We've got coastguard and navy customers who want eyes over the horizon from ships too small for a crewed helicopter. I'd like you to design an unmanned single-rotor helicopter for maritime patrol, in the 500 kg class. That means 500 kg at take-off, and about 415 kg with dry tanks and the usual mission kit on board. It should carry 70 kg of mission equipment in total and stay up four hours, hovering included, on the ship's own diesel or jet fuel. No petrol on board. The usual kit is a 34 kg stabilised camera turret (370 mm ball, four M8 threads on a 248 mm circle), a 14 kg loudhailer and a 4.5 kg searchlight. Everything runs on 28 V; allow 2.3 kW of electrical load.

The flight deck is small, so the rotor can't be more than 7 m across. It has to go into a hangar lane 8.5 m long, 2 m wide and 2.7 m high. The crew can turn the rotor and tie it level, but I don't want them folding or removing blades. It lives in salt spray and must hover on a 35 °C day. The deck moves, so it needs to lock itself to the ship's deck grid after touchdown. If the engine quits, it must still be able to come down under control.

We'll build about 30 a year. Aim for a works cost under €400,000 each, without the turret. We're a light-aircraft builder with the usual machine, sheet-metal, welding, composite and paint shops, plus electronics assembly. Outside we can get castings, forgings, gears, extrusions, mouldings, printed parts and heat treatment without trouble.

## Design

**What the hover demands**

1. **Rotor: 6.3 m across, 580 rpm.** At 500 kg the thrust is 4.9 kN over a 31 m² disc. At 35 °C, induced power is 1.15 × 41 = 47 kW and blade drag takes about 11 kW. That is 58 kW, or 58,000 / 60.8 rad/s ≈ 955 N m. The drive gives 996 N m continuously. A 5.6 m rotor at the same tip speed needs about 63 kW, against 60.5 kW available. A 7 m rotor fits the deck but moves the tail rotor 350 mm aft and adds blade and boom mass.

2. **Two blades on a teetering hub.** Three blades would leave two of them spread 3.15 × 2 × sin 60° = 5.5 m across the 2 m lane, so they would need folding. Two blades turn fore and aft. Teetering also removes each blade's own flapping and lag hinges.

3. **An 80 kW heavy-fuel piston engine.** Main rotor, tail rotor and losses take about 70 kW. At 0.25 kg/kWh, four hours burn 70 kg, so 85 kg leaves a reserve. A small turbine at about 0.5 kg/kWh would need 140 kg.

**Getting power past the tail shaft**

4. **The engine hangs below the shaft line, and a belt is the clutch.** The tail shaft runs 1,395 mm above the deck. An engine in line with it would block it and stand 407 mm higher. Instead, four banded XPB ribs join equal 250 mm pulleys.
   - The belt's pull is 300 N m / 0.125 m = 2.4 kN. At a tension ratio of 5 that needs 3.6 kN across the pulleys, plus about 1.9 kN for centrifugal force.
   - The belt is tightened to that 5.5 kN at low speed. The engine's weight gives about 0.9 kN, so the self-locking tensioner pushes with 4.6 kN of its rated 5 kN. At full speed the centrifugal 1.9 kN no longer presses on the pulleys. The engine's torque reaction about its pivot, 255 mm to one side, adds 300 / 0.255 = 1.2 kN, so the tensioner then holds 3.9 kN.
   - A 970 N m sprag freewheel in the upper pulley lets the rotors turn on after an engine failure.

5. **One bevel pair, 13:56.** It turns 2,500 rpm into 580. At the engine's peak the rotor gets (300 − 37) × 4.31 × 0.97 = 1,100 N m; I design for 1,250. Two 10 mm fitted bolts join the 55 mm shaft at each end: 1,250 / (2 × 0.055) = 11.4 kN per shear plane, or 145 MPa.

**Holding and steering the blades**

6. **Hub and grips.** A blade with its grip has a static moment of about 16 kg m, so it pulls with 16 × 60.8² ≈ 59 kN.
   - Two 12 mm bolts in double shear see 130 MPa. The 42CrMo4 spindle sees 99 MPa at its 27.6 mm thread relief.
   - Lift over pull is 2.45 / 59, or 2.4°. I build 2.5° of coning into the hub, which takes most of the hover bending off the spindles.

7. **Metal blades.** Moulded composite blades are lighter but need moulds, lay-up and curing. For the cost aim I bond 0.5 mm aluminium skins to an extruded 6061 spar. A 12 mm steel rod in its nose brings the weight to the pitch axis at quarter chord.

8. **Swashplate under the gearbox, rods inside the rotor shaft.** A swashplate on the mast would sit in the spray; here it is inside the shell. The price is a longer linkage.
   - For an estimated 60 N m per blade, each swashplate link carries 480 × 80 / 35 = 1.1 kN. With both blades pulling the same way, each of three actuators takes 730 N of its 1,500 N.
   - Six degrees of collective from mid-setting plus 8° of cyclic use about 25 of the 26 mm stroke each way.

**Keeping the tail clear and straight**

9. **Tail rotor axis 3,660 mm aft.** In plan its disc clears the main disc by 10 mm. It must push 1,100 / 3.66 = 300 N; 28 N m at 3,270 rpm gives it 9.6 kW.

10. **Boom and shaft.** A 145 × 1.5 mm aluminium tube is braced by two struts. The 25 mm aluminium shaft grows with it. Four bearings leave a longest span of 780 mm, with a first bending mode near 104 Hz against 42 Hz running speed. Unsupported over 3 m it would be near 7 Hz.

**Carrying deck loads and balancing the nose**

11. **Welded 42CrMo4 truss.** Engine, gearbox, boom, skids and deck lock all need hard points. A composite monocoque would need moulds and many bonded inserts. Mostly 25 mm square tube with welded bushes suits a jig at 30 a year.

12. **Balance.** Turret, battery and radiator in the nose offset engine and tail. The 110-litre tank straddles the mast, its centre 210 mm ahead, so 85 kg of fuel moves the balance by only 85 × 210 / 454 = 39 mm.

13. **Turret mount.** Four 700 N/mm rubber mounts under 34 kg bounce at 46 Hz, clear of the blades' 19 Hz but only 10% above the engine output's 42 Hz. The shake at 42 Hz has to be worked out, and the rubber's stiffness changed if it blurs the picture.

14. **Cooling.** Two fans draw 0.95 m³/s through the nose radiator. Warmed by 45 K, that air removes 49 kW; a hover rejects an estimated 45 kW.

15. **Skids.** A 1.4 m track fits the lane. Aluminium bows carry bonded doublers at the mounts, so that the plain tube yields first.

**How it is made at 30 a year**

- **Shell and fin skins:** ASA formed over plugs and trimmed; the shell panels are drilled in jigs. This avoids lay-up hours. The cowl's mast collar and the boom neck have draft.
- **Truss:** tube sawn, drilled where it takes bushes, preheated and TIG-welded.
- **Gearbox case, cover and leg feet:** A356 sand castings, with stock where they are machined. Patterns are cheap at this number.
- **Main hub plate, grips and brackets:** 7075 milled from plate or block.
- **Gears and blade spindles:** turned; gear teeth cut and case-hardened; journals or bores ground.
- **Rotor shaft and tail drive shaft:** cut from tube and reamed for their bolts; the rotor shaft is ground over its length.
- **Blade spars, doublers, edge strips and tailplane:** sawn from their own extrusions, so each section stays constant.
- **Firewall, trays and boxes:** laser-cut, and folded where needed.
- **Tank:** HDPE, rotationally moulded.
- **Fan ducts, blade tips and rod guides:** sintered PA12.
- **Bought:** engine, radiator, belt, freewheel, bearings, actuators, pumps, battery, avionics, turret, lamps, loudhailer and deck lock.

**Leads and hoses**

- Firewall holes have fire-resistant grommets.
- Most engine leads arrive beside its pivot, where it moves least.
- Two conduits keep leads off the tail shaft.
- Gear oil runs from the gearbox floor through pump and radiator core to three jets.

**Order of assembly and service**

1. Weld and paint the truss; fit tank, firewall and swashplate.
2. Build gearbox, mast, upper pulley and hub on the bench, then lower them in.
3. Fit actuators and firewall wings, then slide the engine in from the rear and lift it the last 35 mm.
4. Loop the belt over both pulleys with the clutch slack, then pin the tensioner.
5. Slide the bench-built tail drive into the boom; clamp the boom on.
6. Fit chin plate, avionics trays, radiator, belly panel and skid gear.
7. Hang the turret, close the shell, and fit struts and blades.

For a belt change, the front tail coupling slides aft and the belt leaves through an 18 mm gap. Screwed panels open the shell.

**Check against the brief**

- **Dry mass 415 kg:** missed. My estimate is 454 kg with turret, loudhailer and searchlight. Metal and plastic in place of composites cost the difference. To take out the 39 kg, the shell must go to composites first, and a mass list by part has to show what else must follow; moulds and lay-up hours will press on the €400,000.
- **Payload 70 kg within 500 kg:** met only with less fuel. The usual kit leaves 46 kg of fuel; the full 70 kg leaves about 29 kg.
- **Four hours:** missed. At 17.5 kg/h in a hover, 46 kg lasts 2.6 h and 29 kg about 1.7 h, without reserve. At 415 kg dry there would be 85 kg for 4.9 h, or 67.5 kg for 3.9 h with the full load; whether forward flight, which burns less, then gives that load four hours and a reserve has to be worked out.
- **Rotor under 7 m:** met, 6.3 m.
- **Hangar lane:** met with the rotor fore and aft and tied level: about 7.3 of 8.5 m long, under 1.5 of 2 m wide and 2.4 of 2.7 m high before the mast is lengthened, which may add up to 0.3 m less the lift of the handling wheels.
- **Ship's fuel; turret threads:** met: the engine burns heavy fuel, and the turret's four M8 screws stand on a 2 × 124 = 248 mm circle.
- **28 V, 2.3 kW:** met by a 2.5 kW generator.
- **Hover at 35 °C:** to be tested. Torque margin is about 4% before the downwash on the body is counted, cooling margin about 9%. A download of about 3% of the weight uses up the torque margin, so it must be worked out first; if it is more, the rotor must grow toward 7 m and keep its tip speed, so it needs a slower bevel pair.
- **Salt spray, deck lock, descent without engine:** to be tested, once the lock's load in a rolling ship and the touchdown speed without power are worked out.
- **30 a year:** to be tested on the first batch; no process needs high-volume tooling.
- **€400,000:** not costed; it needs a priced parts list with hours. Extruded blades, sand castings and the jig-welded truss serve it; a composite shell works against it.

**Weak spots**

- Landings faster than about 1 m/s leave a permanent set in the bows. A heaving deck can exceed that, so this stays open: the buyer must name the sink rate, and stronger bows or dampers must take it.
- The 148 mm link antenna hangs under the boom; on top it would leave a straight blade at its 12° teeter stop only about 0.11 m at flat pitch. The tallest antenna on top stands 58 mm high. The blade clears it by about 0.20 m, and by less as pitch lowers its trailing edge; blade bending must be checked. The mast must be lengthened until a bent, pitched blade at its stop clears the boom and all that stands on it; the lane leaves 0.3 m for that, less the wheels' lift, and the mast's rocking must be checked again. The stop stays at 12°, because 8° of cyclic can tilt the rotor by about as much before any gust, and a hub that strikes the mast in flight can break it.
- Tightening the belt takes about 92% of the tensioner's rated force, before any torque reaction while the rotor spins up. The 0.4 kN left is used up by 0.4 × 255 = 102 N m of engine torque, so the control must hold it lower until the belt is tight and near full speed, or the tensioner must be stronger.
- There is no rotor brake, so the crew waits for the rotor to run down. A slowing blade can dip to head height, so the input shaft must get a brake that stops both rotors and cannot close in flight; its torque and heat have to be worked out, and its mass must be saved elsewhere.
- The blades' first lag mode is estimated at 1.25 per turn and needs a tied-down run.

The model that follows doesn't have the longer mast, the rotor brake or the weight saving yet. Blade clearance and the rotor brake hold up its release for any run with people nearby. The weight holds up the series, because without that saving you don't get your four hours.

design.py (build123d, millimetres) builds the pieces and their assembly, and ends with product, the parts list, where each made piece names the folder of its shop programs. Its other words: bodies: what moves as one, the first standing still; joins: how the copies of a body hold; joints: a tree, each at 0 in the pose drawn; stops: copies that meet at the end of a range; loops: pins that close a linkage; couples: gears, screws, belts and cables; cables: drawn only; order: each copy with the way it comes from, and how far; show: about six seconds of the product at work; yearly: how many are made in a year; spec: the ratings, loads, sizes and flows of such a product; drives: what moves each axis; tools: tool points with their payload; balances: it walks, flies, swims or balances. Part 1 of 6:

FILE: design.py
"""Unmanned maritime patrol helicopter, 500 kg class. x runs aft from the mast, z up from the pad, the left side is -y."""

import contextlib
import functools
import math

from build123d import *


# ---------------------------------------------------------------- main sizes
ROTOR_R, TAIL_R = 3150, 500
AXIS_Z = 1395  # input shaft, boom and tail rotor
TEETER_Z, UNDERSLING = 2310, 60
TAIL_X, TAIL_OUT = 3660, 228  # tail rotor: behind the mast, left of the boom
ENGINE_Z = 988  # output shaft
BOW_X, TRACK = (-710, 400), 1400
TURRET_X, TURRET_Z, TURRET_R = -1370, 505, 186
AZIMUTH, COLLECTIVE, TAIL_PITCH, PAN = 48, 4, 5, 29
PLAY = 0.05  # off a shaft or spigot that slides in
PRESS, BOND = 0.0009, 0.04  # the share of its diameter that comes off a light alloy seat, so that a bearing stays tight to 100 C; what goes on a seat that a small bearing is bonded into
TIGHT, SNUG = 0.02, 0.03  # on a journal that a ring is pressed onto; off one that it is pushed onto
EDGE, RAMP = 0.5, (30, 2)  # chamfer on turned edges and on the mouths of seats; angle and depth of the lead-in for an O-ring

X, Y, Z, O = Vector(1, 0, 0), Vector(0, 1, 0), Vector(0, 0, 1), Vector(0, 0, 0)
SIDES = (-1, 1)
COARSE = {3: 0.5, 4: 0.7, 5: 0.8, 6: 1, 8: 1.25, 10: 1.5, 12: 1.75, 16: 2, 20: 2.5, 24: 3}

# ---------------------------------------------------------------- features
pieces, makers, features, _building = {}, {}, {}, []


def piece(name, make, **entry):
    """Lists a piece; its function runs once, and its holes, seats and threads are kept for the shop."""

    @functools.cache
    def built():
        _building.append(features.setdefault(name, []))
        shape = make()
        _building.pop()
        return shape

    pieces[name], makers[name] = entry, built
    return built


def made(name, material, finish, **more):
    return lambda make: piece(name, make, folder=name.lower().replace(" ", "_").replace("-", "_"), material=material, finish=finish, **more)


def bought(name, sold_as, grams, finish="steel", material="steel", **more):
    return lambda make: piece(name, make, bought=sold_as, grams=grams, finish=finish, material=material, **more)


def note(kind, **sizes):
    _building[-1].append(dict(kind=kind, **sizes))


def sin(degrees):
    return math.sin(math.radians(degrees))


def cos(degrees):
    return math.cos(math.radians(degrees))


def tan(degrees):
    return math.tan(math.radians(degrees))


def polar(r, degrees, z=0):
    return Vector(r * cos(degrees), r * sin(degrees), z)


def circle_of(r, count, z=0, start=0):
    return [polar(r, start + 360 * k / count, z) for k in range(count)]


def corners(x, y, z=0):
    return [Vector(a * x, b * y, z) for a in SIDES for b in SIDES]


def at(point=O, z=Z, x=None):
    """A place: its origin, and where its z and x point."""
    z = Vector(z).normalized()
    x = Vector(x) if x is not None else X if abs(z.X) < 0.9 else Y
    return Plane(Vector(point), x_dir=(x - z * x.dot(z)).normalized(), z_dir=z).location


def lying(a, b, z=Z):
    """A place at a whose x points to b, and whose z lies as near to z as it can."""
    x = (Vector(b) - Vector(a)).normalized()
    return at(a, z - x * z.dot(x), x)


def spot(place, *point):
    return (place * Pos(*point)).position


def aim(place, way):
    return spot(place, *Vector(way)) - place.position


def outline(points):
    """A face from (x, y) corners; a third number rounds that corner."""
    edges, ends = [], []
    for k, p in enumerate(points):
        here = Vector(*p[:2])
        a, b = ((Vector(*q[:2]) - here).normalized() for q in (points[k - 1], points[(k + 1) % len(points)]))
        r, half = p[2] if len(p) > 2 else 0, math.acos(max(-1, min(1, a.dot(b)))) / 2
        ends.append((here + a * (r / math.tan(half)), here + b * (r / math.tan(half))) if r else (here, here))
        if r:
            edges.append(Edge.make_three_point_arc(ends[-1][0], here + (a + b).normalized() * (r / math.sin(half) - r), ends[-1][1]))
    edges += [Edge.make_line(p[1], q[0]) for p, q in zip(ends, ends[1:] + ends[:1]) if (p[1] - q[0]).length > 1e-6]
    return Face(Wire(edges))


def oblong(x0, x1, y0, y1, r=0):
    return outline([(x0, y0, r), (x1, y0, r), (x1, y1, r), (x0, y1, r)])


def disc(d, x=0, y=0):
    return Face(Wire.make_circle(d / 2, Plane((x, y, 0))))


def slab(face, z0, z1, plane=Plane.XY, mode=Mode.ADD):
    """Extrudes a sketch from z0 to z1 of a plane."""
    extrude(plane.offset(z0) * face, amount=z1 - z0, dir=plane.z_dir, mode=mode)


def cut(face, z0, z1, plane=Plane.XY):
    slab(face, z0, z1, plane, Mode.SUBTRACT)


def peg(a, b, d, mode=Mode.ADD):
    a, b = Vector(a), Vector(b)
    slab(disc(d), 0, (b - a).length, Plane(at(a, b - a)), mode)


def broken(profile, edge):
    """The profile, counterclockwise, with its square outer corners chamfered; a third number is a corner's own chamfer."""
    if sum(p[0] * q[1] - p[1] * q[0] for p, q in zip(profile, profile[1:] + profile[:1])) < 0:
        profile = profile[::-1]
    out = []
    for k, p in enumerate(profile):
        here = Vector(*p[:2])
        a, b = (Vector(*q[:2]) - here for q in (profile[k - 1], profile[(k + 1) % len(profile)]))
        square = p[0] > 0 and a.cross(b).Z < 0 and abs(a.normalized().dot(b.normalized())) < 1e-6
        c = p[2] if len(p) > 2 else edge if square and min(a.length, b.length) > 2.4 * edge else 0
        out += [here + a.normalized() * c, here + b.normalized() * c] if c else [here]
    return [(round(p.X, 4), round(p.Y, 4)) for p in out]


def spun(profile, place=Location(), mode=Mode.ADD, edge=0):
    """Revolves (r, z) corners about the z of a place."""
    revolve(place * (Plane.XZ * outline(broken(profile, edge))), Axis(place.position, aim(place, Z)), mode=mode)


def turned(profile, edge=EDGE):
    """The body as the lathe leaves it, about z."""
    note("turned", profile=broken(profile, edge))
    spun(profile, edge=edge)


def steps(z, *stages):
    """(r, z) corners of diameters in a row: each stage is (diameter, where it ends)."""
    out = []
    for d, end in stages:
        out += [(d / 2, z), (d / 2, end)]
        z = end
    return out


def stepped(z, outside, inside=None):
    """The profile of a stepped shaft or sleeve that starts at z."""
    return steps(z, *outside) + steps(z, *(inside or [(0, outside[-1][1])]))[::-1]


def holes(points, along, d, depth, ream=False, blind=False, lead=0.0, sink=0.0):
    """Drilled or reamed holes from points on a face; lead: how far a curved face stands proud of the point; sink: a countersink's diameter."""
    for p in points:
        note("hole", at=Vector(p), along=Vector(along).normalized(), d=d, depth=depth, ream=ream, blind=blind, lead=lead, sink=sink)
        tip = [(d / 2 - 0.1, depth), (d / 2 - 0.1, depth + 0.5), (0, depth + 0.5 + 0.3 * (d - 0.2))] if ream else [(0, depth + 0.3 * d)]
        mouth = [(sink / 2, 0), (d / 2, (sink - d) / 2)] if sink else [(d / 2, -lead)]
        spun([(0, -lead), *mouth, (d / 2, depth), *(tip if blind else [(0, depth)])], at(p, along), Mode.SUBTRACT)


def tapped(points, along, d, depth, blind=True, pitch=None, lead=0.0):
    """Tapped holes, plain at the major diameter; a blind one is drilled two pitches deeper."""
    pitch = pitch or COARSE[d]
    core, floor = round((d - pitch) * 10) / 10, depth + 2 * pitch
    for p in points:
        note("tap", at=Vector(p), along=Vector(along).normalized(), d=d, depth=depth, pitch=pitch, core=core, floor=floor, blind=blind, lead=lead)
        tip = [(core / 2, depth), (core / 2, floor), (0, floor + 0.3 * core)] if blind else [(0, depth)]
        spun([(0, -lead), (d / 2, -lead), (d / 2, depth), *tip], at(p, along), Mode.SUBTRACT)


def seat(point, along, d, depth, start=0.0, fit=True, lead=(45, EDGE)):
    """A milled round pocket from start to depth; one that fits is bored, and has a lead-in of an angle and a depth."""
    note("seat", at=Vector(point), along=Vector(along), d=d, depth=depth, start=start, fit=fit, lead=lead)
    mouth = [(d / 2 + lead[1] * tan(lead[0]), start), (d / 2, start + lead[1])] if fit and not start else [(d / 2, start)]
    spun([(0, start), *mouth, (d / 2, depth), (0, depth)], at(point, along), Mode.SUBTRACT)


def thread(d, pitch, a, b, male=True):
    note("thread", d=d, pitch=pitch, a=Vector(a), b=Vector(b), male=male)


def keyseat(d, width, depth, z0, z1):
    """A round-ended seat for a DIN 6885 key, on the +x side of a shaft."""
    note("keyseat", d=d, width=width, depth=depth, z0=z0, z1=z1)
    cut(oblong(-width / 2, width / 2, z0, z1, width / 2), d / 2 - depth, d / 2 + 1, Plane.YZ)


def keyway(width, reach, z0, z1, place=Location()):
    """A broached DIN 6885 keyway on the +x side of a bore."""
    note("keyway", width=width, reach=reach, z0=z0, z1=z1, place=place)
    cut(oblong(0, reach, -width / 2, width / 2), z0, z1, Plane(place))


def box(x, y, z):
    return Solid.make_box(x[1] - x[0], y[1] - y[0], z[1] - z[0], Plane((x[0], y[0], z[0])))


def plain(profile, edge=EDGE):
    """The function of a piece that is only turned."""

    def make():
        with BuildPart() as part:
            turned(profile, edge)
        return part.part

    return make


# ---------------------------------------------------------------- copies, joins and order
places, bodies, joins, order = {}, {"airframe": []}, [], []
joints, loops, drives, stops = [], [], [], []
_steps = [order]


def numbers(vector):
    return [round(v, 4) + 0.0 for v in vector]


def copy_of(name, place, body="airframe"):
    places.setdefault(name, []).append(place)
    bodies.setdefault(body, []).append(label := f"{name}-{len(places[name])}")
    return label


def step(labels, way, travel, then=(), **more):
    """then: the moves that lead on outward, where the first one ends among other pieces."""
    if way is not None and _steps[-1]:
        way = Vector(way).normalized()
        more |= {"path": [numbers(move) for move in (way * travel, *then)]} if then else {"from": numbers(way), "travel": travel}
    _steps[-1].append({"put": list(labels), **more})


def put(name, place, body="airframe", way=Z, travel=100, **more):
    """A copy, and its step in the order; way, in the piece's own axes, is where it comes from."""
    step([label := copy_of(name, place, body)], way and aim(place, way), travel, **more)
    return label


def put_unit(parts, place, way=Z, travel=100, **more):
    """The parts of one bought unit, each on its body, in one step."""
    step(labels := [copy_of(name, place, body) for name, body in parts], way and aim(place, way), travel, **more)
    return labels


@contextlib.contextmanager
def group(name, way, travel, **more):
    """What is built aside, and then fitted as one."""
    _steps.append([])
    yield
    built = _steps.pop()
    _steps[-1].append({"group": name, "steps": built})
    step(["@" + name], way, travel, **more)


def join(a, b, kind):
    joins.append([a, b, kind])


def joint(name, kind, on, moves, point, axis, span=None, **more):
    joints.append({"name": name, "type": kind, "on": on, "moves": moves, "at": numbers(Vector(point)), "axis": numbers(Vector(axis).normalized()), **({"range": span} if span else {}), **more})


def loop(first, second, point, axis=None):
    """A pin that closes a linkage, or without an axis a ball."""
    loops.append({"between": [first, second], "at": numbers(Vector(point)), **({"axis": numbers(axis)} if axis is not None else {"type": "ball", "axis": [0, 0, 1]})})


def drive(name, by, rated, peak, speed, **more):
    drives.append({"joint": name, "by": by, "rated": rated, "peak": peak, "speed": speed, **more})


# ---------------------------------------------------------------- standard parts
# Dowels, lip seals and rubber bushes are sold oversize for the seats that they are pressed into, and have their nominal sizes here
CAP_HEAD = {3: (5.5, 2.5), 4: (7, 3), 5: (8.5, 4), 6: (10, 5), 8: (13, 6), 10: (16, 8), 12: (18, 10)}  # head, key
BUTTON_HEAD = {4: (7.6, 2.2, 2.5), 5: (9.5, 2.75, 3), 6: (10.5, 3.3, 4), 8: (14, 4.4, 5)}  # head, height, key
FLATS = {4: 7, 5: 8, 6: 10, 8: 13, 10: 16, 12: 18}
LOCK_NUT = {5: (4.7, 6.2), 6: (5.2, 7), 8: (6.8, 9.2), 10: (8.4, 11.4), 12: (10.8, 14.4)}  # hexagon, overall


def threads(points, along, d, depth, male=False, pitch=None):
    return [{"male": male, "d": d, "pitch": pitch or COARSE[d], "from": numbers(Vector(p)), "to": numbers(Vector(p) + Vector(along) * depth)} for p in points]


def hexagon(flats):
    return outline([tuple(p)[:2] for p in circle_of(flats / 2 / cos(30), 6)])


def make_screw(d, length, button):
    head, high, key = BUTTON_HEAD[d] if button else (CAP_HEAD[d][0], d, CAP_HEAD[d][1])
    crown = [(head / 2, 0.15 * high), (0.45 * head, 0.4 * high), (0.33 * head, 0.78 * high), (0.62 * key, high)] if button else [(head / 2, 0.9 * high), (head / 2 - 0.1 * high, high)]
    with BuildPart() as screw:
        spun([(0, -length), (d / 2, -length, 0.6), (d / 2, 0), (head / 2, 0), *crown, (0, high)])
        cut(hexagon(key), 0.45 * high, high)
    return screw.part


def make_nut(d, high, overall):
    with BuildPart() as nut:
        slab(hexagon(FLATS[d]), 0, high)
        spun([(0, 0), (FLATS[d] / 2, 0), (0.6 * FLATS[d], 0.07 * FLATS[d]), (0.6 * FLATS[d], high - 0.07 * FLATS[d]), (FLATS[d] / 2, high), (0, high)], mode=Mode.INTERSECT)
        if overall > high:
            spun([(0, high), (0.47 * FLATS[d], high), (0.4 * FLATS[d], overall), (0, overall)])
        cut(disc(d), 0, overall)
    return nut.part


def standard(name, sold_as, make, **more):
    if name not in pieces:
        piece(name, make, bought=sold_as, **more)
    return name


def screw(d, length, button=False, locked=True):
    """Cap screws are class 12.9, zinc flake coated; without a lock nut they come precoated to DIN 267-27.
    Button screws are A4-70; without a lock nut they come with a nylon patch to DIN 267-28, and go in dry, for the sake of the ASA panels."""
    name = f"{'Button' if button else 'Cap'} screw M{d}x{length}" + (", nylon patch" if button else ", thread lock") * locked
    return standard(name, f"ISO{7380 if button else 4762} M{d}x{length}", lambda: make_screw(d, length, button), finish="stainless steel" if button else "zinc steel")


def lock_nut(d):
    return standard(f"Lock nut M{d}", f"ISO7040 M{d}", lambda: make_nut(d, *LOCK_NUT[d]), finish="zinc steel")


def thin_nut(d, pitch=None):
    if pitch:
        return standard(f"Thin nut M{d}x{pitch}", f"fine-thread jam nut M{d} x {pitch}", lambda: make_nut(d, d / 2, d / 2), material="stainless steel", finish="stainless steel", threads=threads([O], Z, d, d / 2, pitch=pitch))
    return standard(f"Thin nut M{d}", f"ISO4035 M{d}", lambda: make_nut(d, d / 2, d / 2), finish="stainless steel")


def screws(d, length, points, out=Z, place=Location(), body="airframe", then=(), **kind):
    """Screws whose heads bear at points of a place, and face out."""
    step(labels := [copy_of(screw(d, length, **kind), place * at(p, out), body) for p in points], aim(place, out), length + 2, then)
    return labels


def bolts(d, length, grip, points, out=Z, place=Location(), body="airframe", then=(), **kind):
    """Screws through a grip, with lock nuts."""
    labels = screws(d, length, points, out, place, body, then, locked=False, **kind)
    step([copy_of(lock_nut(d), place * at(Vector(p) - Vector(out) * grip, -Vector(out)), body) for p in points], aim(place, -Vector(out)), length - grip + 2, then)
    return labels


def fitted_bolts(d, grip, points, out=Z, place=Location(), body="airframe", nuts=True, then=()):
    """Bolts for reamed holes, with lock nuts: the ground shank ends 1 short of the grip, so that no thread lies in a shear plane."""
    length = 2 * math.ceil((grip + LOCK_NUT[d][1] + 2 * COARSE[d]) / 2)
    sold_as = f"close-tolerance socket bolt M{d} x {length}, class 12.9, ground shank {d} h6 x {grip - 1:g}"
    name = standard(f"Fitted bolt M{d}x{length}", sold_as, lambda: make_screw(d, length, False), material="steel", finish="zinc steel", threads=threads([Z * (1 - grip)], -Z, d, length + 1 - grip, True))
    step([copy_of(name, place * at(p, out), body) for p in points], aim(place, out), length + 2, then)
    if nuts:
        step([copy_of(lock_nut(d), place * at(Vector(p) - Vector(out) * grip, -Vector(out)), body) for p in points], aim(place, -Vector(out)), length - grip + 2)


def bearing(code, kind, bore, outside, width, grams):
    """The two rings of a rolling bearing, standing on z = 0."""
    split = bore + round(0.32 * (outside - bore), 1)
    sold_as = f"{kind} {code}, {bore} x {outside} x {width}" if kind else f"BEARING {code}"
    for ring, a, b, share in (("inner", bore, split, 0.35), ("outer", split + 0.5, outside, 0.65)):
        bought(f"Bearing {code} {ring}", sold_as, round(grams * share))(plain(stepped(0, [(b, width)], [(a, width)]), 0.3))


def put_bearing(code, place, inner, outer, way=Z, travel=30, shaft=None, housing=None, outside="press", inside="press"):
    """A bearing between two bodies; shaft and housing name the pieces that its rings are pressed or bonded to."""
    rings = put_unit([(f"Bearing {code} inner", inner), (f"Bearing {code} outer", outer)], place, way, travel)
    joins.extend([ring, seat, how] for ring, seat, how in zip(rings, (shaft, housing), (inside, outside)) if seat)
    return rings


def shim(bore, outside, thick):
    """Drawn at its middle thickness; it is chosen at assembly, in steps of 0.05."""
    return standard(f"Shim ring {bore}x{outside}", f"shim rings DIN 988 {bore} x {outside}, stacked to {thick}", plain(stepped(0, [(outside - 0.2, thick)], [(bore + 0.2, thick)]), 0), material="steel", finish="steel")


def dry_bush(bore, outside, flange, thick, length):
    """A flanged bush that needs no grease; its flange stands on z = 0."""
    sold_as = f"PTFE-lined flanged bronze bush {bore} x {outside} x {length}"
    return standard(f"Dry bush {bore}", sold_as, plain(stepped(0, [(flange, thick), (outside + 0.06, length)], [(bore, length)]), 0.3), material="phosphor bronze", finish="bronze")


def circlip(din, size, groove, thick, width):
    """A retaining ring as it sits in its groove, standing on z = 0."""
    small, large = (groove, groove + 2 * width) if din == 471 else (groove - 2 * width, groove)

    def make():
        with BuildPart() as ring:
            spun(stepped(0, [(large, thick)], [(small, thick)]))
            cut(oblong(0, large, -size / 16, size / 16), 0, thick)
        return ring.part

    return standard(f"Circlip {size}", f"circlip DIN {din} {size} x {thick}", make, material="spring steel", finish="blackened steel", flexible=True)


def key(width, high, length):
    """A DIN 6885 A key: its floor on x = 0, from z = 0 to its length."""

    def make():
        with BuildPart() as bar:
            slab(oblong(-width / 2, width / 2, 0, length, width / 2), 0, high, Plane.YZ)
        return bar.part

    return standard(f"Key {width}x{high}x{length}", f"parallel key DIN 6885 A {width} x {high} x {length}", make, material="steel C45", finish="steel")


def o_ring(bore, cord):
    return standard(f"O-ring {bore}x{cord}", f"ORING {bore}x{cord}", lambda: Solid.make_torus((bore + cord) / 2, cord / 2), material="rubber FKM", finish="black rubber")


def lip_seal(bore, outside, width):
    section = [(outside / 2, 0), (outside / 2, width), (outside / 2 - 2, width), (outside / 2 - 2, 2), (bore / 2 + 2.5, 2), (bore / 2 + 2.5, width - 2), (bore / 2, width - 2), (bore / 2, width - 4), (bore / 2 + 1, 0)]
    return standard(f"Lip seal {bore}", f"radial shaft seal DIN 3760 {bore} x {outside} x {width}", plain(section), material="rubber FKM", finish="black rubber")


bearing("32914", "tapered roller bearing", 70, 100, 20, 490)
bearing("32008", "tapered roller bearing", 40, 68, 19, 270)
bearing("6011", "sealed ball bearing", 55, 90, 18, 390)
bearing("6012", "sealed ball bearing", 60, 95, 18, 420)
bearing("6207", "sealed ball bearing", 35, 72, 17, 290)
bearing("6806", "sealed ball bearing", 30, 42, 7, 26)
bearing("NA4907", "sealed needle roller bearing", 35, 55, 20, 170)
bearing("6005", None, 25, 47, 12, 80)
bearing("6004", None, 20, 42, 12, 68)
bearing("6906", "sealed ball bearing", 30, 47, 9, 48)

AL, AL75, SHEET_AL, CAST_AL, EXTRUDED = "aluminium 6061-T6", "aluminium 7075-T6", "aluminium 5052-H32", "aluminium A356", "aluminium 6063-T6"
CRMO, GEAR_STEEL, INOX, BRONZE = "alloy steel 42CrMo4", "case-hardening steel 16MnCr5", "stainless steel 316", "phosphor bronze"
WHITE, BLUE, GREY, DARK, ALLOY, PLATED = "#f1f2f6 paint", "#1d5fae paint", "#a9adb0 paint", "#2b2e33 paint", "aluminium", "zinc steel"

# ================================================================ shell
SKIN, SEAM = 2.5, 1
WATERLINE, NOSE_SEAM, REAR_SEAM, POD_END = 826, -900, 330, 1005
BOOM_D, BOOM_WALL, MAST_D = 145, 1.5, 104
# Plan outlines: z, nose x, tail x, half width, fullness ahead, fullness behind
POD = [(790, -1611, 934, 421, 2.7, 3.7), (WATERLINE, -1610, 941, 420, 2.7, 3.7), (930, -1596, 958, 417, 2.7, 3.7), (1040, -1540, 966, 410, 2.7, 3.7), (1170, -1360, 966, 394, 2.7, 3.5), (1265, -1180, 968, 370, 2.7, 3.2),
       (1340, -1010, 974, 332, 2.7, 2.8), (AXIS_Z, -872, 980, 284, 2.7, 2.5), (1440, -720, 975, 222, 2.6, 2.35), (1480, -560, 925, 165, 2.5, 2.2), (1520, -400, 760, 112, 2.4, 2.1), (1560, -250, 440, 60, 2.3, 2.0)]
BELLY = [(620, -1000, 500, 255, 3.2, 3.0), (634, -1150, 585, 312, 3.0, 3.0), (680, -1350, 705, 368, 2.9, 3.0), (750, -1520, 845, 405, 2.8, 3.25), (795, -1590, 912, 417, 2.72, 3.55), (WATERLINE, -1610, 941, 420, 2.7, 3.7), (860, -1625, 960, 422, 2.7, 3.7)]
COWL = [(1360, -925, 600, 240, 2.5, 3.2), (1460, -790, 545, 222, 2.6, 3.2), (1590, -655, 472, 198, 2.7, 3.2), (1680, -525, 400, 174, 2.8, 3.2), (1725, -425, 335, 148, 2.8, 3.2), (1745, -340, 275, 118, 2.8, 3.2), (1752, -270, 215, 84, 2.8, 3.2)]
BAY = (-930, 280)  # ahead of this x the belly is drawn back, over this length, for the turret
COLLAR_TOP, COLLAR_FLARE, NECK_FLARE, NECK_GAP, NECK_DRAFT = 1760, 4, 28, 3, 0.05


def eased(rows, count):
    """Rows at even steps, on curves that pass through the given ones and never overshoot them."""
    spans = [math.hypot(b[0] - a[0], b[3] - a[3], (b[1] - a[1]) / 4, (b[2] - a[2]) / 4) for a, b in zip(rows, rows[1:])]
    rates = [[(v - u) / h for u, v in zip(a, b)] for a, b, h in zip(rows, rows[1:], spans)]
    slopes = [rates[0], *([2 * p * q / (p + q) if p * q > 0 else 0 for p, q in zip(a, b)] for a, b in zip(rates, rates[1:])), rates[-1]]
    out = []
    for i in range(count):
        s, k = i * sum(spans) / (count - 1), 0
        while k < len(spans) - 1 and s > spans[k]:
            s, k = s - spans[k], k + 1
        t, h = s / spans[k], spans[k]
        out.append([(1 + 2 * t) * (1 - t) ** 2 * a + t * (1 - t) ** 2 * h * p + t * t * (3 - 2 * t) * b + t * t * (t - 1) * h * q for a, b, p, q in zip(rows[k], rows[k + 1], slopes[k], slopes[k + 1])])
    return out


def plan(z, nose, tail, half, ahead, behind, bay=None, count=56):
    """Points round a plan outline, counterclockwise from the right side."""
    points = []
    for k in range(count):
        c, s = -sin(360 * k / count), cos(360 * k / count)
        n = ahead if c < 0 else behind
        r = (abs(c) ** n + abs(s) ** n) ** (-1 / n)
        x = r * c * (-nose if c < 0 else tail)
        points.append(Vector(bay[0] - bay[1] * math.tanh((bay[0] - x) / bay[1]) if bay and x < bay[0] else x, r * s * half, z))
    return points


def hull(rows, count, wall=0.0, bay=None):
    """A smooth body lofted through plan outlines; with a wall, the room inside it."""
    loops, sections = [plan(*row, bay) for row in eased(rows, count)], []
    for i, loop in enumerate(loops):
        points = []
        for k, p in enumerate(loop):
            n = (loop[(k + 1) % len(loop)] - loop[k - 1]).cross(loops[min(i + 1, count - 1)][k] - loops[max(i - 1, 0)][k]).normalized()
            points.append(p - n * wall)
        if i in (0, count - 1):
            level = sum(p.Z for p in points) / len(points)
            points = [Vector(p.X, p.Y, level) for p in points]
        sections.append(Wire([Edge.make_spline(points, periodic=True, parameters=list(range(len(points) + 1)))]))
    return Solid.make_loft(sections)


@functools.cache
def pod(wall=0.0):
    return hull(POD, 30, wall)


@functools.cache
def belly(wall=0.0):
    return hull(BELLY, 12, wall, BAY)


@functools.cache
def cowl(wall=0.0):
    return hull(COWL, 14, wall)


def boom_neck(wall=0.0):
    """It flares into the pod's end."""
    r, root = BOOM_D / 2 + NECK_GAP + SKIN - wall, -NECK_FLARE - wall * tan(22.5)
    profile = [(0, -190), (r + 8 + 190 * NECK_DRAFT, -190), (r + 8 - root * NECK_DRAFT, root - 8), (r - root * NECK_DRAFT, root), (r - 60 * NECK_DRAFT, 60), (0, 60)]
    return at((POD_END, 0, AXIS_Z), X, Y) * Solid.revolve(Plane.XZ * outline(profile), 360, Axis.Z)


def mast_collar(wall=0.0):
    """It flares into the cowl's top."""
    r, top = MAST_D / 2 + NECK_GAP + SKIN - wall, COWL[-1][0] + COLLAR_FLARE - wall * tan(22.5)
    profile = [(0, top - 40), (r + 40, top - 40), (r, top), (r - 50 * NECK_DRAFT, top + 50), (0, top + 50)]
    return Solid.revolve(Plane.YZ * outline(profile), 360, Axis.Z)


# The trim box of each panel; the side, rear and cowl panels are the left ones
TRIM = {
    "Nose panel": ((-1700, NOSE_SEAM - SEAM), (-500, 500), (WATERLINE, AXIS_Z)),
    "Side panel": ((NOSE_SEAM, REAR_SEAM - SEAM), (-500, -SEAM / 2), (WATERLINE, AXIS_Z - SEAM)),
    "Rear panel": ((REAR_SEAM, POD_END), (-500, -SEAM / 2), (WATERLINE, AXIS_Z - SEAM)),
    "Top cowl": ((NOSE_SEAM, POD_END), (-500, -SEAM / 2), (AXIS_Z, COLLAR_TOP)),
    "Belly panel": ((-1700, 1100), (-500, 500), (BELLY[0][0] - 1, WATERLINE - SEAM)),
}


def skin_of(panel, wall=0.0):
    """The bodies whose outside a panel is; with a wall, their rooms."""
    if panel == "Belly panel":
        return [belly(wall)]
    if panel == "Top cowl":
        return [pod(wall), cowl(wall), boom_neck(wall), mast_collar(wall)]
    return [pod(wall), boom_neck(wall)] if panel == "Rear panel" else [pod(wall)]


@functools.cache
def blank_panel(panel):
    """A panel as it is trimmed, before its holes."""
    shell = None
    for body in skin_of(panel):
        part = body & box(*TRIM[panel])
        shell = shell + part if shell else part
    for room in skin_of(panel, SKIN):
        shell -= room
    return shell


def on_skin(body, point, way):
    """Where a line, coming from outside against way, meets a body, and the normal there."""
    hits = [hit for face in body.faces() for hit in face.find_intersection_points(Axis(point, way))]
    return max(hits, key=lambda hit: hit[0].dot(Vector(way)))


# Straps bridge the seams from inside; each takes one screw in each panel
STRAP, STRAP_PITCH = (46, 14, 6), 26
STRAPS = [  # the panels before and after, the body, a point inside the seam, the way out, the way across
    *[("Belly panel", panel, pod, (x, 0, WATERLINE - SEAM / 2), -Y, Z) for panel, x in (("Nose panel", -930), ("Side panel", -560), ("Side panel", 40), ("Rear panel", 400))],
    *[("Side panel", panel, pod, (x - SEAM / 2, 0, z), -Y, X * way) for panel, x, z, way in (("Nose panel", NOSE_SEAM, 1000, -1), ("Nose panel", NOSE_SEAM, 1250, -1), ("Rear panel", REAR_SEAM, 1150, 1))],
    *[(panel, "Top cowl", pod, (x, 0, AXIS_Z - SEAM / 2), -Y, Z) for panel, x in (("Side panel", -620), ("Side panel", -220), ("Side panel", 180), ("Rear panel", 640))],
    ("Rear panel", "Rear panel", pod, (0, 0, 930), X, Y),
    *[("Top cowl", "Top cowl", cowl, (x, 0, 1400), Z, Y) for x in (-700, -450, -170, 140)],
]


@functools.cache
def strap_places():
    """For each strap on the left or the centre line: its two panels, its place, and where the heads of its screws bear."""
    out = []
    for first, second, body, point, way, across in STRAPS:
        hit = lambda wall, p, way: on_skin((belly if p.Z < WATERLINE else body)(wall), p, way)
        middle = on_skin(body(), point, way)[0]
        up = sum((hit(0.0, middle + across * side * STRAP_PITCH / 2, way)[1] for side in SIDES), O).normalized()
        place = at(middle, up, across)

        def height(wall, x, y):
            p = spot(place, x, y, 0)
            return (hit(wall, p, up)[0] - p).dot(up)

        floor = min(height(SKIN, x * STRAP[0] / 2, y * STRAP[1] / 2) for x in (-1, -0.5, 0.5, 1) for y in (-1, 0, 1))
        heads = [Vector(x, 0, max(height(0.0, x + p.X, p.Y) for p in circle_of(4.75, 8)) - floor) for x in (-STRAP_PITCH / 2, STRAP_PITCH / 2)]
        out.append((first, second, place * Pos(0, 0, floor), heads))
    return out


@made("Seam strap", AL, ALLOY)
def make_seam_strap():
    with BuildPart() as strap:
        slab(oblong(-STRAP[0] / 2, STRAP[0] / 2, -STRAP[1] / 2, STRAP[1] / 2, 4), -STRAP[2], 0)
        tapped([(x * STRAP_PITCH / 2, 0, 0) for x in SIDES], -Z, 5, STRAP[2], blind=False)
    return strap.part


def mirrored(v):
    return Vector(v.X, -v.Y, v.Z)


def strap_holes(panel, both=False):
    for *names, place, heads in strap_places():
        for name, head in zip(names, heads):
            p, inward = spot(place, *head), aim(place, -Z)
            if name == panel and p.Y < 0:
                holes([p], inward, 6, SKIN + 2, lead=1)
                if both:
                    holes([mirrored(p)], mirrored(inward), 6, SKIN + 2, lead=1)


def skin_holes(body, points, way, d):
    """Holes through a panel, square to it, where lines along way meet it."""
    for point in points:
        p, out = on_skin(body, point, way)
        holes([p], -out, d, SKIN + 4, lead=1)


def lofted_at(panel, stations, buttocks=()):
    """The panel with its faces divided at the lines of its lofting: stations along x, buttocks along y."""
    faces = panel.faces()
    for plane in [Plane.YZ.offset(x) for x in stations] + [Plane.XZ.offset(-y) for y in buttocks]:
        faces = [part for face in faces for part in face.split(plane, Keep.ALL) or [face]]
    return Solid(Shell(faces))


def panel_pair(name, make):
    """A left panel and its mirror image."""
    left = made(f"{name} left", "ASA", WHITE)(make)
    made(f"{name} right", "ASA", WHITE)(lambda: left().mirror(Plane.XZ))


FILLER_X, FILLER_D = -955, 50
STAY_X, STAY_Z = (-145, 225), 880  # posts from the truss to the side panels
GILL, GILL_W = [(847, 1218), (847, 1070), (822, 1002)], 24  # air inlet of the engine bay: x and z of its middle line
LIGHT = (-350, 0, 846)  # position lights
OUTLETS = [(0, -y, z) for y in range(30, 191, 40) for z in range(1018, 1179, 40)]  # behind the bay fans
INLETS = [(x, y, 0) for x in (290, 545, 605) for y in range(-150, 151, 60)]  # under the engine
INTAKES, INTAKE_D = [(x, y, BELLY[0][0]) for x in (-565, -455, -345, -235, -55, 55) for y in range(-165, 166, 110)], 90  # the radiator's air comes in under the tank
EXITS, EXIT_D = [Vector(-915, side * 131, BELLY[0][0]) for side in SIDES], 250  # and leaves under its fans
VENT = (-560, -280)  # the tank breathes overboard
FRAME_Y, BOW_BOLT, POST_D = 255, 35, 22
BELLY_POSTS = [Vector(x, side * 190, BELLY[0][0]) for x in (-710, 225) for side in SIDES]
TAILPIPE = (835, 100, 36)  # x, y, diameter; it swings with the engine
RAIL_Y = 150
RAIL_POSTS = [Vector(-145, side * RAIL_Y, 0) for side in SIDES]  # they carry the deck lock's pull up to the truss
BELLY_WAYS = [(-830, 0), (-400, 0), (480, -60), (480, 60)]  # for looms and oil hoses


CLEAT, CLEAT_SCREWS = (-1500, 0, 842), [Vector(side * 12, -12, -13) for side in SIDES]  # two cleats tie the nose's tip to the chin plate


@functools.cache
def cleat_places():
    """On the inside of the nose panel: z level and outward, y up."""
    p, out = on_skin(pod(SKIN), CLEAT, -Y)
    return [at(q, (n.X, n.Y, 0), Z.cross(n)) for q, n in ((p, out), (mirrored(p), mirrored(out)))]


@made("Nose cleat", AL, ALLOY)
def make_nose_cleat():
    with BuildPart() as cleat:
        slab(outline([(-19, -20, 2), (19, -20, 2), (19, -6, 2), (7, -0.8, 2), (-7, -0.8, 2), (-19, -6, 2)]), -7, 12, Plane.XZ)
        tapped([Z * -0.8], -Z, 5, 19.2, blind=False)
        tapped(CLEAT_SCREWS, Y, 5, 19, blind=False)
    return cleat.part


@made("Nose panel", "ASA", WHITE)
def make_nose_panel():
    with BuildPart() as panel:
        add(blank_panel("Nose panel"))
        strap_holes("Nose panel", both=True)
        skin_holes(pod(), [(FILLER_X, 0, 0)], Z, FILLER_D)
        for place in cleat_places():
            holes([spot(place, 0, 0, SKIN)], aim(place, -Z), 6, SKIN + 2, lead=1)
    return lofted_at(panel.part, (-1400, -1150), (-150, 150))


def make_side_panel():
    with BuildPart() as panel:
        add(blank_panel("Side panel"))
        strap_holes("Side panel")
        holes([on_skin(pod(), (x, 0, STAY_Z), -Y)[0] for x in STAY_X], Y, 7, SKIN + 2, lead=1)
        skin_holes(pod(), [LIGHT], -Y, 9)
    return lofted_at(panel.part, (-500, -200))


def make_rear_panel():
    with BuildPart() as panel:
        add(blank_panel("Rear panel"))
        strap_holes("Rear panel")
        skin_holes(pod(), OUTLETS, X, 32)
        for a, b in zip(GILL, GILL[1:]):
            cut(lying(a, b) * oblong(-GILL_W / 2, math.dist(a, b) + GILL_W / 2, -GILL_W / 2, GILL_W / 2, GILL_W / 2), 100, 450, Plane.XZ)
    return lofted_at(panel.part, (600, 800))


def make_top_cowl():
    with BuildPart() as panel:
        add(blank_panel("Top cowl"))
        strap_holes("Top cowl")
    return lofted_at(panel.part, (-600, -300, 100, 380, 700))


@made("Belly panel", "ASA", WHITE)
def make_belly_panel():
    with BuildPart() as panel:
        add(blank_panel("Belly panel"))
        strap_holes("Belly panel", both=True)
        holes(BELLY_POSTS, Z, 9, SKIN + 1, lead=1)
        holes([(x, y, BELLY[0][0]) for x, y, *_ in BELLY_WAYS + RAIL_POSTS], Z, 25, SKIN + 1, lead=1)
        skin_holes(belly(), INLETS, -Z, 50)
        holes([(x + a * BOW_BOLT, b * FRAME_Y, BELLY[0][0]) for x in BOW_X for a in SIDES for b in SIDES], Z, POST_D + 3, 45, lead=1)
        holes([(TAILPIPE[0], TAILPIPE[1] + y, 700) for y in (-6, 16)], Z, INTAKE_D, 110)
        holes(INTAKES, Z, INTAKE_D, SKIN + 1, lead=1)
        holes([p + q for p in EXITS for q in (O, *circle_of((EXIT_D - INTAKE_D) / 2 + 3, 18))], Z, INTAKE_D, 30, lead=1)  # too long for the router, so the hole saw is stepped round
        holes([(*VENT, BELLY[0][0])], Z, 8, 30, lead=1)
    return lofted_at(panel.part, (-1060, -780, -280, 140, 560), (30,))


panel_pair("Side panel", make_side_panel)
panel_pair("Rear panel", make_rear_panel)
panel_pair("Top cowl", make_top_cowl)


# ================================================================ truss, TIG-welded
TUBE, TUBE_WALL, BRACE = 25, 1.5, 20
H = TUBE / 2
LOW, MID, TOP, NOSE = 700, 1062.5, 1292.5, 842.5  # heights of the rails
FRONT_X, GEARBOX_X, FIREWALL_X, REAR_X, NOSE_X = BOW_X[0], 145, 225, 745, -1290
BEAM_Y = 142  # over the turret
ROOT_X = (545, REAR_X)  # boom clamps
GEARBOX_FEET = corners(GEARBOX_X, 85)
SWASH_Z, STAR_DROP, LINK_R, LINK_Z = 1146.5, 31.5, 125.5, 1135.5
CHIN_BOLTS = [Vector(-1478, side * BEAM_Y, NOSE + H) for side in SIDES]
SHELF_BOLTS = [Vector(x, side * FRAME_Y, NOSE + H) for x in (-1240, -1160) for side in SIDES]  # through chin plate and nose tray
BATTERY_AT = Vector(-1370, 0, NOSE + H)
BATTERY_BOLTS = [BATTERY_AT + p for p in corners(45, BEAM_Y)]
RADIATOR_X = (-1005, -790)  # its ears on the nose longerons
FUSES_AT, PUMP_AT, FUSES_BOLT, PUMP_BOLT = Vector(FRONT_X, 130, MID + H), Vector(FRONT_X, -130, MID - H), 92, 45
GEARBOX_TUBE = 50  # its depth; the rotor then rocks on the truss at 13 Hz, between once and twice a turn
DECK_BOLTS = [Vector(x, side * FRAME_Y, MID + H) for x in (-500, -250) for side in SIDES]
FIREWALL_Z, WING_Z, BAY_Z = (800, 1190), (770, 997, 1240), (925, 1150)
SADDLE_Y, BELT_BAY_Z = 22, (960, 1035)
CRUSH = {6: (10, 6.6), 8: (12, 8.5), 10: (16, 10.5)}  # for each screw: the hole for its crush bush, and the bush's bore
FRAME_HOLES = [  # a point on a tube's axis, the hole's direction, and the screw that passes its welded bush
    *[(p + Z * TOP, Z, 10) for p in GEARBOX_FEET],
    *[(p + Vector(x, 0, LOW), Z, 10) for x in BOW_X for p in corners(BOW_BOLT, FRAME_Y)],
    *[(Vector(x, FRAME_Y, ENGINE_Z), X, 10) for x in (BOW_X[1], REAR_X)],
    *[(p + Z * LOW, Z, 10) for p in RAIL_POSTS],
    (Vector(0, 0, MID), Z, 10),
    *[(Vector(x, side * SADDLE_Y, TOP), Z, 8) for x in ROOT_X for side in SIDES],
    *[(Vector(p.X, p.Y, LOW), Z, 8) for p in BELLY_POSTS],
    *[(p - Z * H, Z, 6) for p in CHIN_BOLTS + SHELF_BOLTS + DECK_BOLTS + BATTERY_BOLTS],
    *[(Vector(FRONT_X, p.Y + side * y, MID), Z, 6) for p, y in ((FUSES_AT, FUSES_BOLT), (PUMP_AT, PUMP_BOLT)) for side in SIDES],
    *[(Vector(FIREWALL_X, side * FRAME_Y, z), X, 6) for z in WING_Z for side in SIDES],
    *[(Vector(x, side * FRAME_Y, NOSE), Y * side, 6) for x in RADIATOR_X for side in SIDES],
    *[(Vector(x, side * FRAME_Y, z), Y * side, 6) for x, heights in ((FIREWALL_X, FIREWALL_Z), (BOW_X[1], BAY_Z), (REAR_X, BAY_Z), *((x, [STAY_Z]) for x in STAY_X)) for z in heights for side in SIDES],
    (Vector(-GEARBOX_X, -FRAME_Y, LINK_Z), X, 6),
]


def sawn(section, length, start=0.0, end=0.0, **stock):
    """A length of stock along x; its ends are mitred about z."""
    note("saw", length=length, start=start, end=end, section=stock)
    reach = max(section.bounding_box().size) + 1
    lead, tail = (reach * math.tan(math.radians(m)) for m in (start, end))
    slab(section, -abs(lead), length + abs(tail), Plane.YZ)
    if start or end:
        slab(outline([(-lead, -reach), (length - tail, -reach), (length + tail, reach), (lead, reach)]), -reach, reach, mode=Mode.INTERSECT)


def round_tube(d, wall, length, start=0.0, end=0.0):
    sawn(disc(d) - disc(d - 2 * wall), length, start, end, type="tube", d=d, wall=wall)


def square_tube(wall, length, deep=TUBE):
    """One that is deeper than wide hangs further under its line."""
    sawn(oblong(-H, H, H - deep, H, 2.5) - oblong(wall - H, H - wall, H - deep + wall, H - wall, max(2.5 - wall, 0)), length, type="box", w=TUBE, h=deep, wall=wall, r=2.5)


members = []


def member(name, runs, flat=Y, brace=False, wall=TUBE_WALL, deep=TUBE):
    """A truss tube and its copies. A brace is round, and is mitred to faces that look along x."""
    spots = [at(a, -flat if b[2] < a[2] else flat, Vector(b) - Vector(a)) for a, b in runs]
    length, face = (Vector(runs[0][1]) - Vector(runs[0][0])).length, aim(spots[0].inverse(), X)
    mitre = round(math.degrees(math.atan(-face.Y / face.X)), 3) if brace else 0

    @made(name, CRMO, GREY)
    def make_member():
        with BuildPart() as tube:
            if brace:
                round_tube(BRACE, 1.2, length, mitre, mitre)
            else:
                square_tube(wall, length, deep)
            found = {(round(p.X, 1), round(abs(aim(s.inverse(), way).Y)), d) for s in spots for point, way, d in FRAME_HOLES if 0 < (p := spot(s.inverse(), *point)).X < length and math.hypot(p.Y, p.Z) < 0.1}
            for x, sideways, d in sorted(found):
                way = Y if sideways else Z
                holes([X * x + way * (H - deep)], way, CRUSH[d][0], deep)
        return tube.part

    members.extend((name, s, Vector(a), Vector(b)) for s, (a, b) in zip(spots, runs))


def both_sides(*runs):
    return [((a[0], side * FRAME_Y, a[1]), (b[0], side * FRAME_Y, b[1])) for a, b in runs for side in SIDES]


def across(*stations):
    return [((x, H - FRAME_Y, z), (x, FRAME_Y - H, z)) for x, z in stations]


member("Lower longeron", both_sides(((-775, LOW), (465, LOW))))
member("Floor tube", across((FRONT_X, LOW), (FIREWALL_X, LOW)), Z)
member("Cross tube", across((-480, LOW), (60, LOW), (BOW_X[1], LOW), (NOSE_X, NOSE)), Z)
member("Front tube", across((FRONT_X, MID)), Z)
member("Keel tube", across((RAIL_POSTS[0].X, LOW)), Z, wall=2)
member("Floor brace", [((-480 + H, -220, LOW), (-GEARBOX_X - H, 220, LOW))], Z, brace=True)
member("Front upright", both_sides(((FRONT_X, LOW + H), (FRONT_X, 1130))))
for upright, x in (("Mast upright", -GEARBOX_X), ("Firewall upright", FIREWALL_X), ("Engine upright", BOW_X[1])):
    member(upright, both_sides(((x, LOW + H), (x, TOP - H))))
member("Top longeron", both_sides(((-GEARBOX_X - H, TOP), (REAR_X + H, TOP))))
member("Rear upright", both_sides(((REAR_X, 850), (REAR_X, TOP - H))))
member("Front rail", both_sides(((FRONT_X + H, MID), (-GEARBOX_X - H, MID))))
member("Mid rail", both_sides(((H - GEARBOX_X, MID), (FIREWALL_X - H, MID))))
member("Nose longeron", both_sides(((NOSE_X - H, NOSE), (FRONT_X - H, NOSE))))
member("Nose post", both_sides(((NOSE_X, NOSE + H), (NOSE_X, 935))))
member("Turret beam", [((-1495, side * BEAM_Y, NOSE), (NOSE_X - H, side * BEAM_Y, NOSE)) for side in SIDES], Z)
member("Gearbox tube", across((-GEARBOX_X, TOP), (GEARBOX_X, TOP)), Z, wall=2, deep=GEARBOX_TUBE)
member("Boom tube", across(*((x, TOP) for x in ROOT_X)), Z, wall=3)
member("Swash tube", across((0, MID)), Z)
member("Nose brace", both_sides(((NOSE_X + H, 912), (FRONT_X - H, 1085))), brace=True)
member("Tank brace", both_sides(((FRONT_X + H, 735), (-GEARBOX_X - H, 1025))), brace=True)
member("Shoulder brace", both_sides(((FRONT_X + H, 1105), (-GEARBOX_X - H, 1258))), brace=True)
member("Keel brace", both_sides(((H - GEARBOX_X, 1025), (FIREWALL_X - H, 737))), brace=True)
member("Gearbox brace", both_sides(((H - GEARBOX_X, 1258), (FIREWALL_X - H, 1100))), brace=True)
member("Belt bay brace", both_sides(((FIREWALL_X + H, BELT_BAY_Z[1]), (BOW_X[1] - H, 1250)), ((FIREWALL_X + H, BELT_BAY_Z[0]), (BOW_X[1] - H, 745))), brace=True)
member("Engine brace", both_sides(((BOW_X[1] + H, 800), (REAR_X - H, 1250))), brace=True)
member("Rear stay", both_sides(((BOW_X[1] + H, 740), (REAR_X - H, 870))), brace=True)


def crush_bush(hole, bore, length):
    """Parted off the bar; its lower end has the lead-in."""
    return plain([(bore / 2, -length / 2, 0.3), (hole / 2 - 0.05, -length / 2, 0.4), (hole / 2 - 0.05, length / 2), (bore / 2, length / 2)], 0)


for size in CRUSH:
    made(f"Frame bush M{size}", "structural steel S355", GREY)(crush_bush(*CRUSH[size], TUBE))


def frame_nut(d):
    def make():
        with BuildPart() as nut:
            turned(stepped(-H, [(CRUSH[d][0] - 0.1, H)]))
            tapped([Z * H], -Z, d, TUBE, blind=False)
        return nut.part

    return make


made("Frame nut", "structural steel S355", GREY)(frame_nut(10))
made("Frame nut M6", "structural steel S355", GREY)(frame_nut(6))
made("Gearbox bush", "structural steel S355", GREY)(crush_bush(*CRUSH[10], GEARBOX_TUBE))


@made("Gearbox gusset", CRMO, GREY)
def make_gearbox_gusset():
    """It hangs under the top longeron, and takes the lower half of the rear gearbox tube."""
    with BuildPart() as gusset:
        slab(outline([(-50, 0), (-18, TUBE - GEARBOX_TUBE - 3, 5), (18, TUBE - GEARBOX_TUBE - 3, 5), (50, 0)]), 0, 4)
    return gusset.part


def post(d, length, top, bottom, deep=2.25):
    """A round post with a tapped hole in each end."""

    def make():
        with BuildPart() as bar:
            turned(stepped(0, [(d, length)]))
            tapped([Z * length], -Z, top, deep * top)
            tapped([O], Z, bottom, deep * bottom)
        return bar.part

    return make


BELLY_POST, STAY = LOW - H - BELLY[0][0] - SKIN, 145
made("Belly post", AL, ALLOY)(post(20, BELLY_POST, 8, 8))
made("Panel stay", AL, ALLOY)(post(16, STAY, 6, 6, 3))
bought("Panel washer", "large washer DIN 9021, 8.4 x 24 x 2", 6)(plain(stepped(0, [(24, 2)], [(8.4, 2)])))
bought("Panel pad", "self-adhesive rubber washer 6 x 16 x 4", 1, "black rubber", "rubber EPDM")(plain(stepped(0, [(16, 4)], [(6.2, 4)])))


# ---------------------------------------------------------------- folded sheet
def folded(points, thick, y0, y1, bend=1.5):
    """Sheet folded along y. points: the (x, z) corners of its middle line; bend: the inside radius in thicknesses."""
    note("folded", points=points, thick=thick, radius=bend * thick, y0=y0, y1=y1)
    line = [Vector(*p) for p in points]
    ways = [(b - a).normalized() for a, b in zip(line, line[1:])]
    faces = [[], []]
    for k, p in enumerate(line):
        a, b = ways[max(k - 1, 0)], ways[min(k, len(ways) - 1)]
        for side, face in zip(SIDES, faces):
            q = p + Z.cross(a + b) * (side * thick / 2 / (1 + a.dot(b)))
            face.append((q.X, q.Y, 0 if a == b else bend * thick + thick * (side * a.cross(b).Z < 0)))
    slab(outline(faces[0] + faces[1][::-1]), -y1, -y0, Plane.XZ)


# ================================================================ skid gear
BOW_Z, BOW, BOW_WALL, BOW_BEND, LEG_LEAN, LEG_END = 590, (125, 40), 3, 200, 20, 45
SKID_D, SKID_X, SKID_RISE, SKID_BEND, SKID_TIP = 45, (-1225, 795), 38, 200, 165
SKID_Z = SKID_D / 2
SHOULDER_Y = TRACK / 2 - (BOW_Z - SKID_Z) * math.tan(math.radians(LEG_LEAN))
RAIL_X, RAIL_Z = (-1010, 430), BOW_Z - BOW[1] / 2 - H
STRUT_BOLT = 30
STRUT_FOOT, STRUT_HEAD = Vector(BOW_X[1], -360, BOW_Z + BOW[1] / 2 + 27), Vector(2610, -105, AXIS_Z - 48)
FOOT_BOLT, FOOT_PIN, FOOT_W, WHEEL_LUG_X, ANTENNA_Y = 88, 100, 56, 107, -305
BOW_HOLES = {10: corners(BOW_BOLT, FRAME_Y), 8: [Y * side * RAIL_Y for side in SIDES] + corners(STRUT_BOLT, -STRUT_FOOT.Y - 19)}  # each takes a bonded crush bush
for size in BOW_HOLES:
    made(f"Bow bush M{size}", AL75, ALLOY)(crush_bush(size + 4, CRUSH[size][1], BOW[1]))


def bent(face, start, heading, toward, moves, **stock):
    """Stock bent in one plane. moves: a length, or (angle, radius)."""
    note("bend", start=Vector(start), heading=Vector(heading), toward=Vector(toward), moves=moves, stock=stock)
    p, h, t, path = Vector(start), Vector(heading), Vector(toward), []
    for move in moves:
        if isinstance(move, tuple):
            arc = [p + (h * sin(move[0] * f) + t * (1 - cos(move[0] * f))) * move[1] for f in (0, 0.5, 1)]
            path.append(Edge.make_three_point_arc(*arc))
            p, h, t = arc[2], h * cos(move[0]) + t * sin(move[0]), t * cos(move[0]) - h * sin(move[0])
        else:
            path.append(Edge.make_line(p, p := p + h * move))
    sweep(at(start, heading, toward) * face, Wire(path))


def bow_section(inset=0.0):
    return oblong(inset - BOW[1] / 2, BOW[1] / 2 - inset, inset - BOW[0] / 2, BOW[0] / 2 - inset, 16 - inset)


def leg_place(side):
    """At the skid's axis, z up the leg."""
    return at((0, side * TRACK / 2, SKID_Z - BOW_Z), (0, -side * sin(LEG_LEAN), cos(LEG_LEAN)), X)


@made("Skid bow", AL, WHITE)
def make_skid_bow():
    turn = 90 - LEG_LEAN
    tangent = BOW_BEND * math.tan(math.radians(turn / 2))
    leg, left = (BOW_Z - SKID_Z) / cos(LEG_LEAN) - LEG_END - tangent, leg_place(-1)
    with BuildPart() as bow:
        moves = [leg, (turn, BOW_BEND), 2 * (SHOULDER_Y - tangent), (turn, BOW_BEND), leg]
        bent(bow_section() - bow_section(BOW_WALL), spot(left, 0, 0, LEG_END), aim(left, Z), aim(left, Y), moves, section=dict(type="box", w=BOW[1], h=BOW[0], wall=BOW_WALL, r=16))
        for size, points in BOW_HOLES.items():
            holes([p + Z * BOW[1] / 2 for p in points], -Z, size + 4, BOW[1])
        holes([(0, ANTENNA_Y, BOW[1] / 2)], -Z, 9, BOW[1])
        for side in SIDES:
            holes([spot(leg_place(side), 0, BOW[1] / 2, FOOT_PIN)], aim(leg_place(side), -Y), 9, BOW[1])
    return bow.part


FOOT_ROWS = [(-12, 250, FOOT_W, 4), (14, 232, FOOT_W, 4), (50, 186, FOOT_W, 13), (95, 156, FOOT_W - 3, 18), (140, 142, FOOT_W - 5, 20), (187, 138, FOOT_W - 6, 20)]  # z, length, width, corner
FOOT_PLAY, FOOT_DRAFT = 0.6, 0.04


def drafted(low, high, half, r=0):
    """An oblong from low to high along x, whose ends have draft from y = 0."""
    lean = half * FOOT_DRAFT
    return outline([(low, 0), (low + lean, -half, r), (high - lean, -half, r), (high, 0), (high - lean, half, r), (low + lean, half, r)])


def foot_outside():
    loft([Pos(0, 0, z) * drafted(-long / 2, long / 2, wide / 2, r) for z, long, wide, r in FOOT_ROWS])
    slab(drafted(FOOT_ROWS[0][0] + 1, FOOT_ROWS[-1][0] - 1, FOOT_W / 2 + 4), -140, 140, Plane(O, Z, -X), Mode.INTERSECT)
    for x, z, deep in ((-FOOT_BOLT, 0, 1), (FOOT_BOLT, 0, 1), (0, FOOT_PIN, 3)):
        for side in SIDES:
            spun([(0, 0), (9.5, 0), (12, 4), (0, 4)], at((x, side * (FOOT_W / 2 - deep), z), Y * side), Mode.SUBTRACT)

def foot_room(prints, mode=Mode.ADD):
    """The socket for the leg and the saddle for the skid, with a window between them."""
    r = SKID_Z + FOOT_PLAY
    slab(Rot(0, 0, 90) * bow_section(-FOOT_PLAY), LEG_END, FOOT_ROWS[-1][0] + prints, mode=mode)
    slab(Rot(0, 0, 90) * bow_section(7), 0, LEG_END, mode=mode)
    slab(outline([(-r, -14), (0, -30), (r, -14), (r, r, r), (-r, r, r)]), -FOOT_ROWS[0][1] / 2 - prints, FOOT_ROWS[0][1] / 2 + prints, Plane.YZ, mode)


BOW_PAD = 3


@made("Bow doubler", AL, WHITE)
def make_bow_doubler():
    """Bonded over the mounting holes, it makes the plain tube the weaker place: from 1 m/s of sink the bow bends without cracking, and holds the landing to 4.6 g"""
    with BuildPart() as plate:
        slab(outline([(-46, -25, 30), (-22, -72, 12), (22, -72, 12), (46, -25, 30), (46, 25, 30), (22, 72, 12), (-22, 72, 12), (-46, 25, 30)]), 0, BOW_PAD)
        holes([p * side for p in (X * BOW_BOLT, Y * (FRAME_Y + ANTENNA_Y)) for side in SIDES], Z, 10.5, BOW_PAD)
    return plate.part


@made("Leg foot", "aluminium A356", WHITE)
def make_leg_foot():
    with BuildPart() as foot:
        foot_outside()
        foot_room(5, Mode.SUBTRACT)
        holes([(x, FOOT_W / 2 - 1, 0) for x in (-FOOT_BOLT, FOOT_BOLT)] + [(0, FOOT_W / 2 - 1, FOOT_PIN)], -Y, 9, FOOT_W - 2)
    return foot.part


def skid(side):
    def make():
        tangent, lean = SKID_BEND * math.tan(math.radians(SKID_RISE / 2)), aim(leg_place(side), Y)
        with BuildPart() as tube:
            moves = [SKID_X[1] - SKID_X[0] - tangent, (SKID_RISE, SKID_BEND), SKID_TIP - tangent]
            bent(disc(SKID_D) - disc(SKID_D - 6), X * SKID_X[1], -X, Z, moves, d=SKID_D, wall=3)
            holes([X * (x + a * FOOT_BOLT) - lean * SKID_Z for x in BOW_X for a in SIDES], lean, 8.5, SKID_D)
        return tube.part

    return make


made("Skid left", AL, WHITE)(skid(-1))
made("Skid right", AL, WHITE)(skid(1))
bought("Skid plug", "ribbed tube plug 45", 14, "white plastic", "TPE")(plain([(0, -2), (0, 8), (12, 7), (19, 4.5), (SKID_Z, 1.5), (SKID_Z, 0), (SKID_Z - 2.7, 0), (SKID_Z - 2.7, -20), (SKID_Z - 5, -20), (SKID_Z - 5, -2)]))
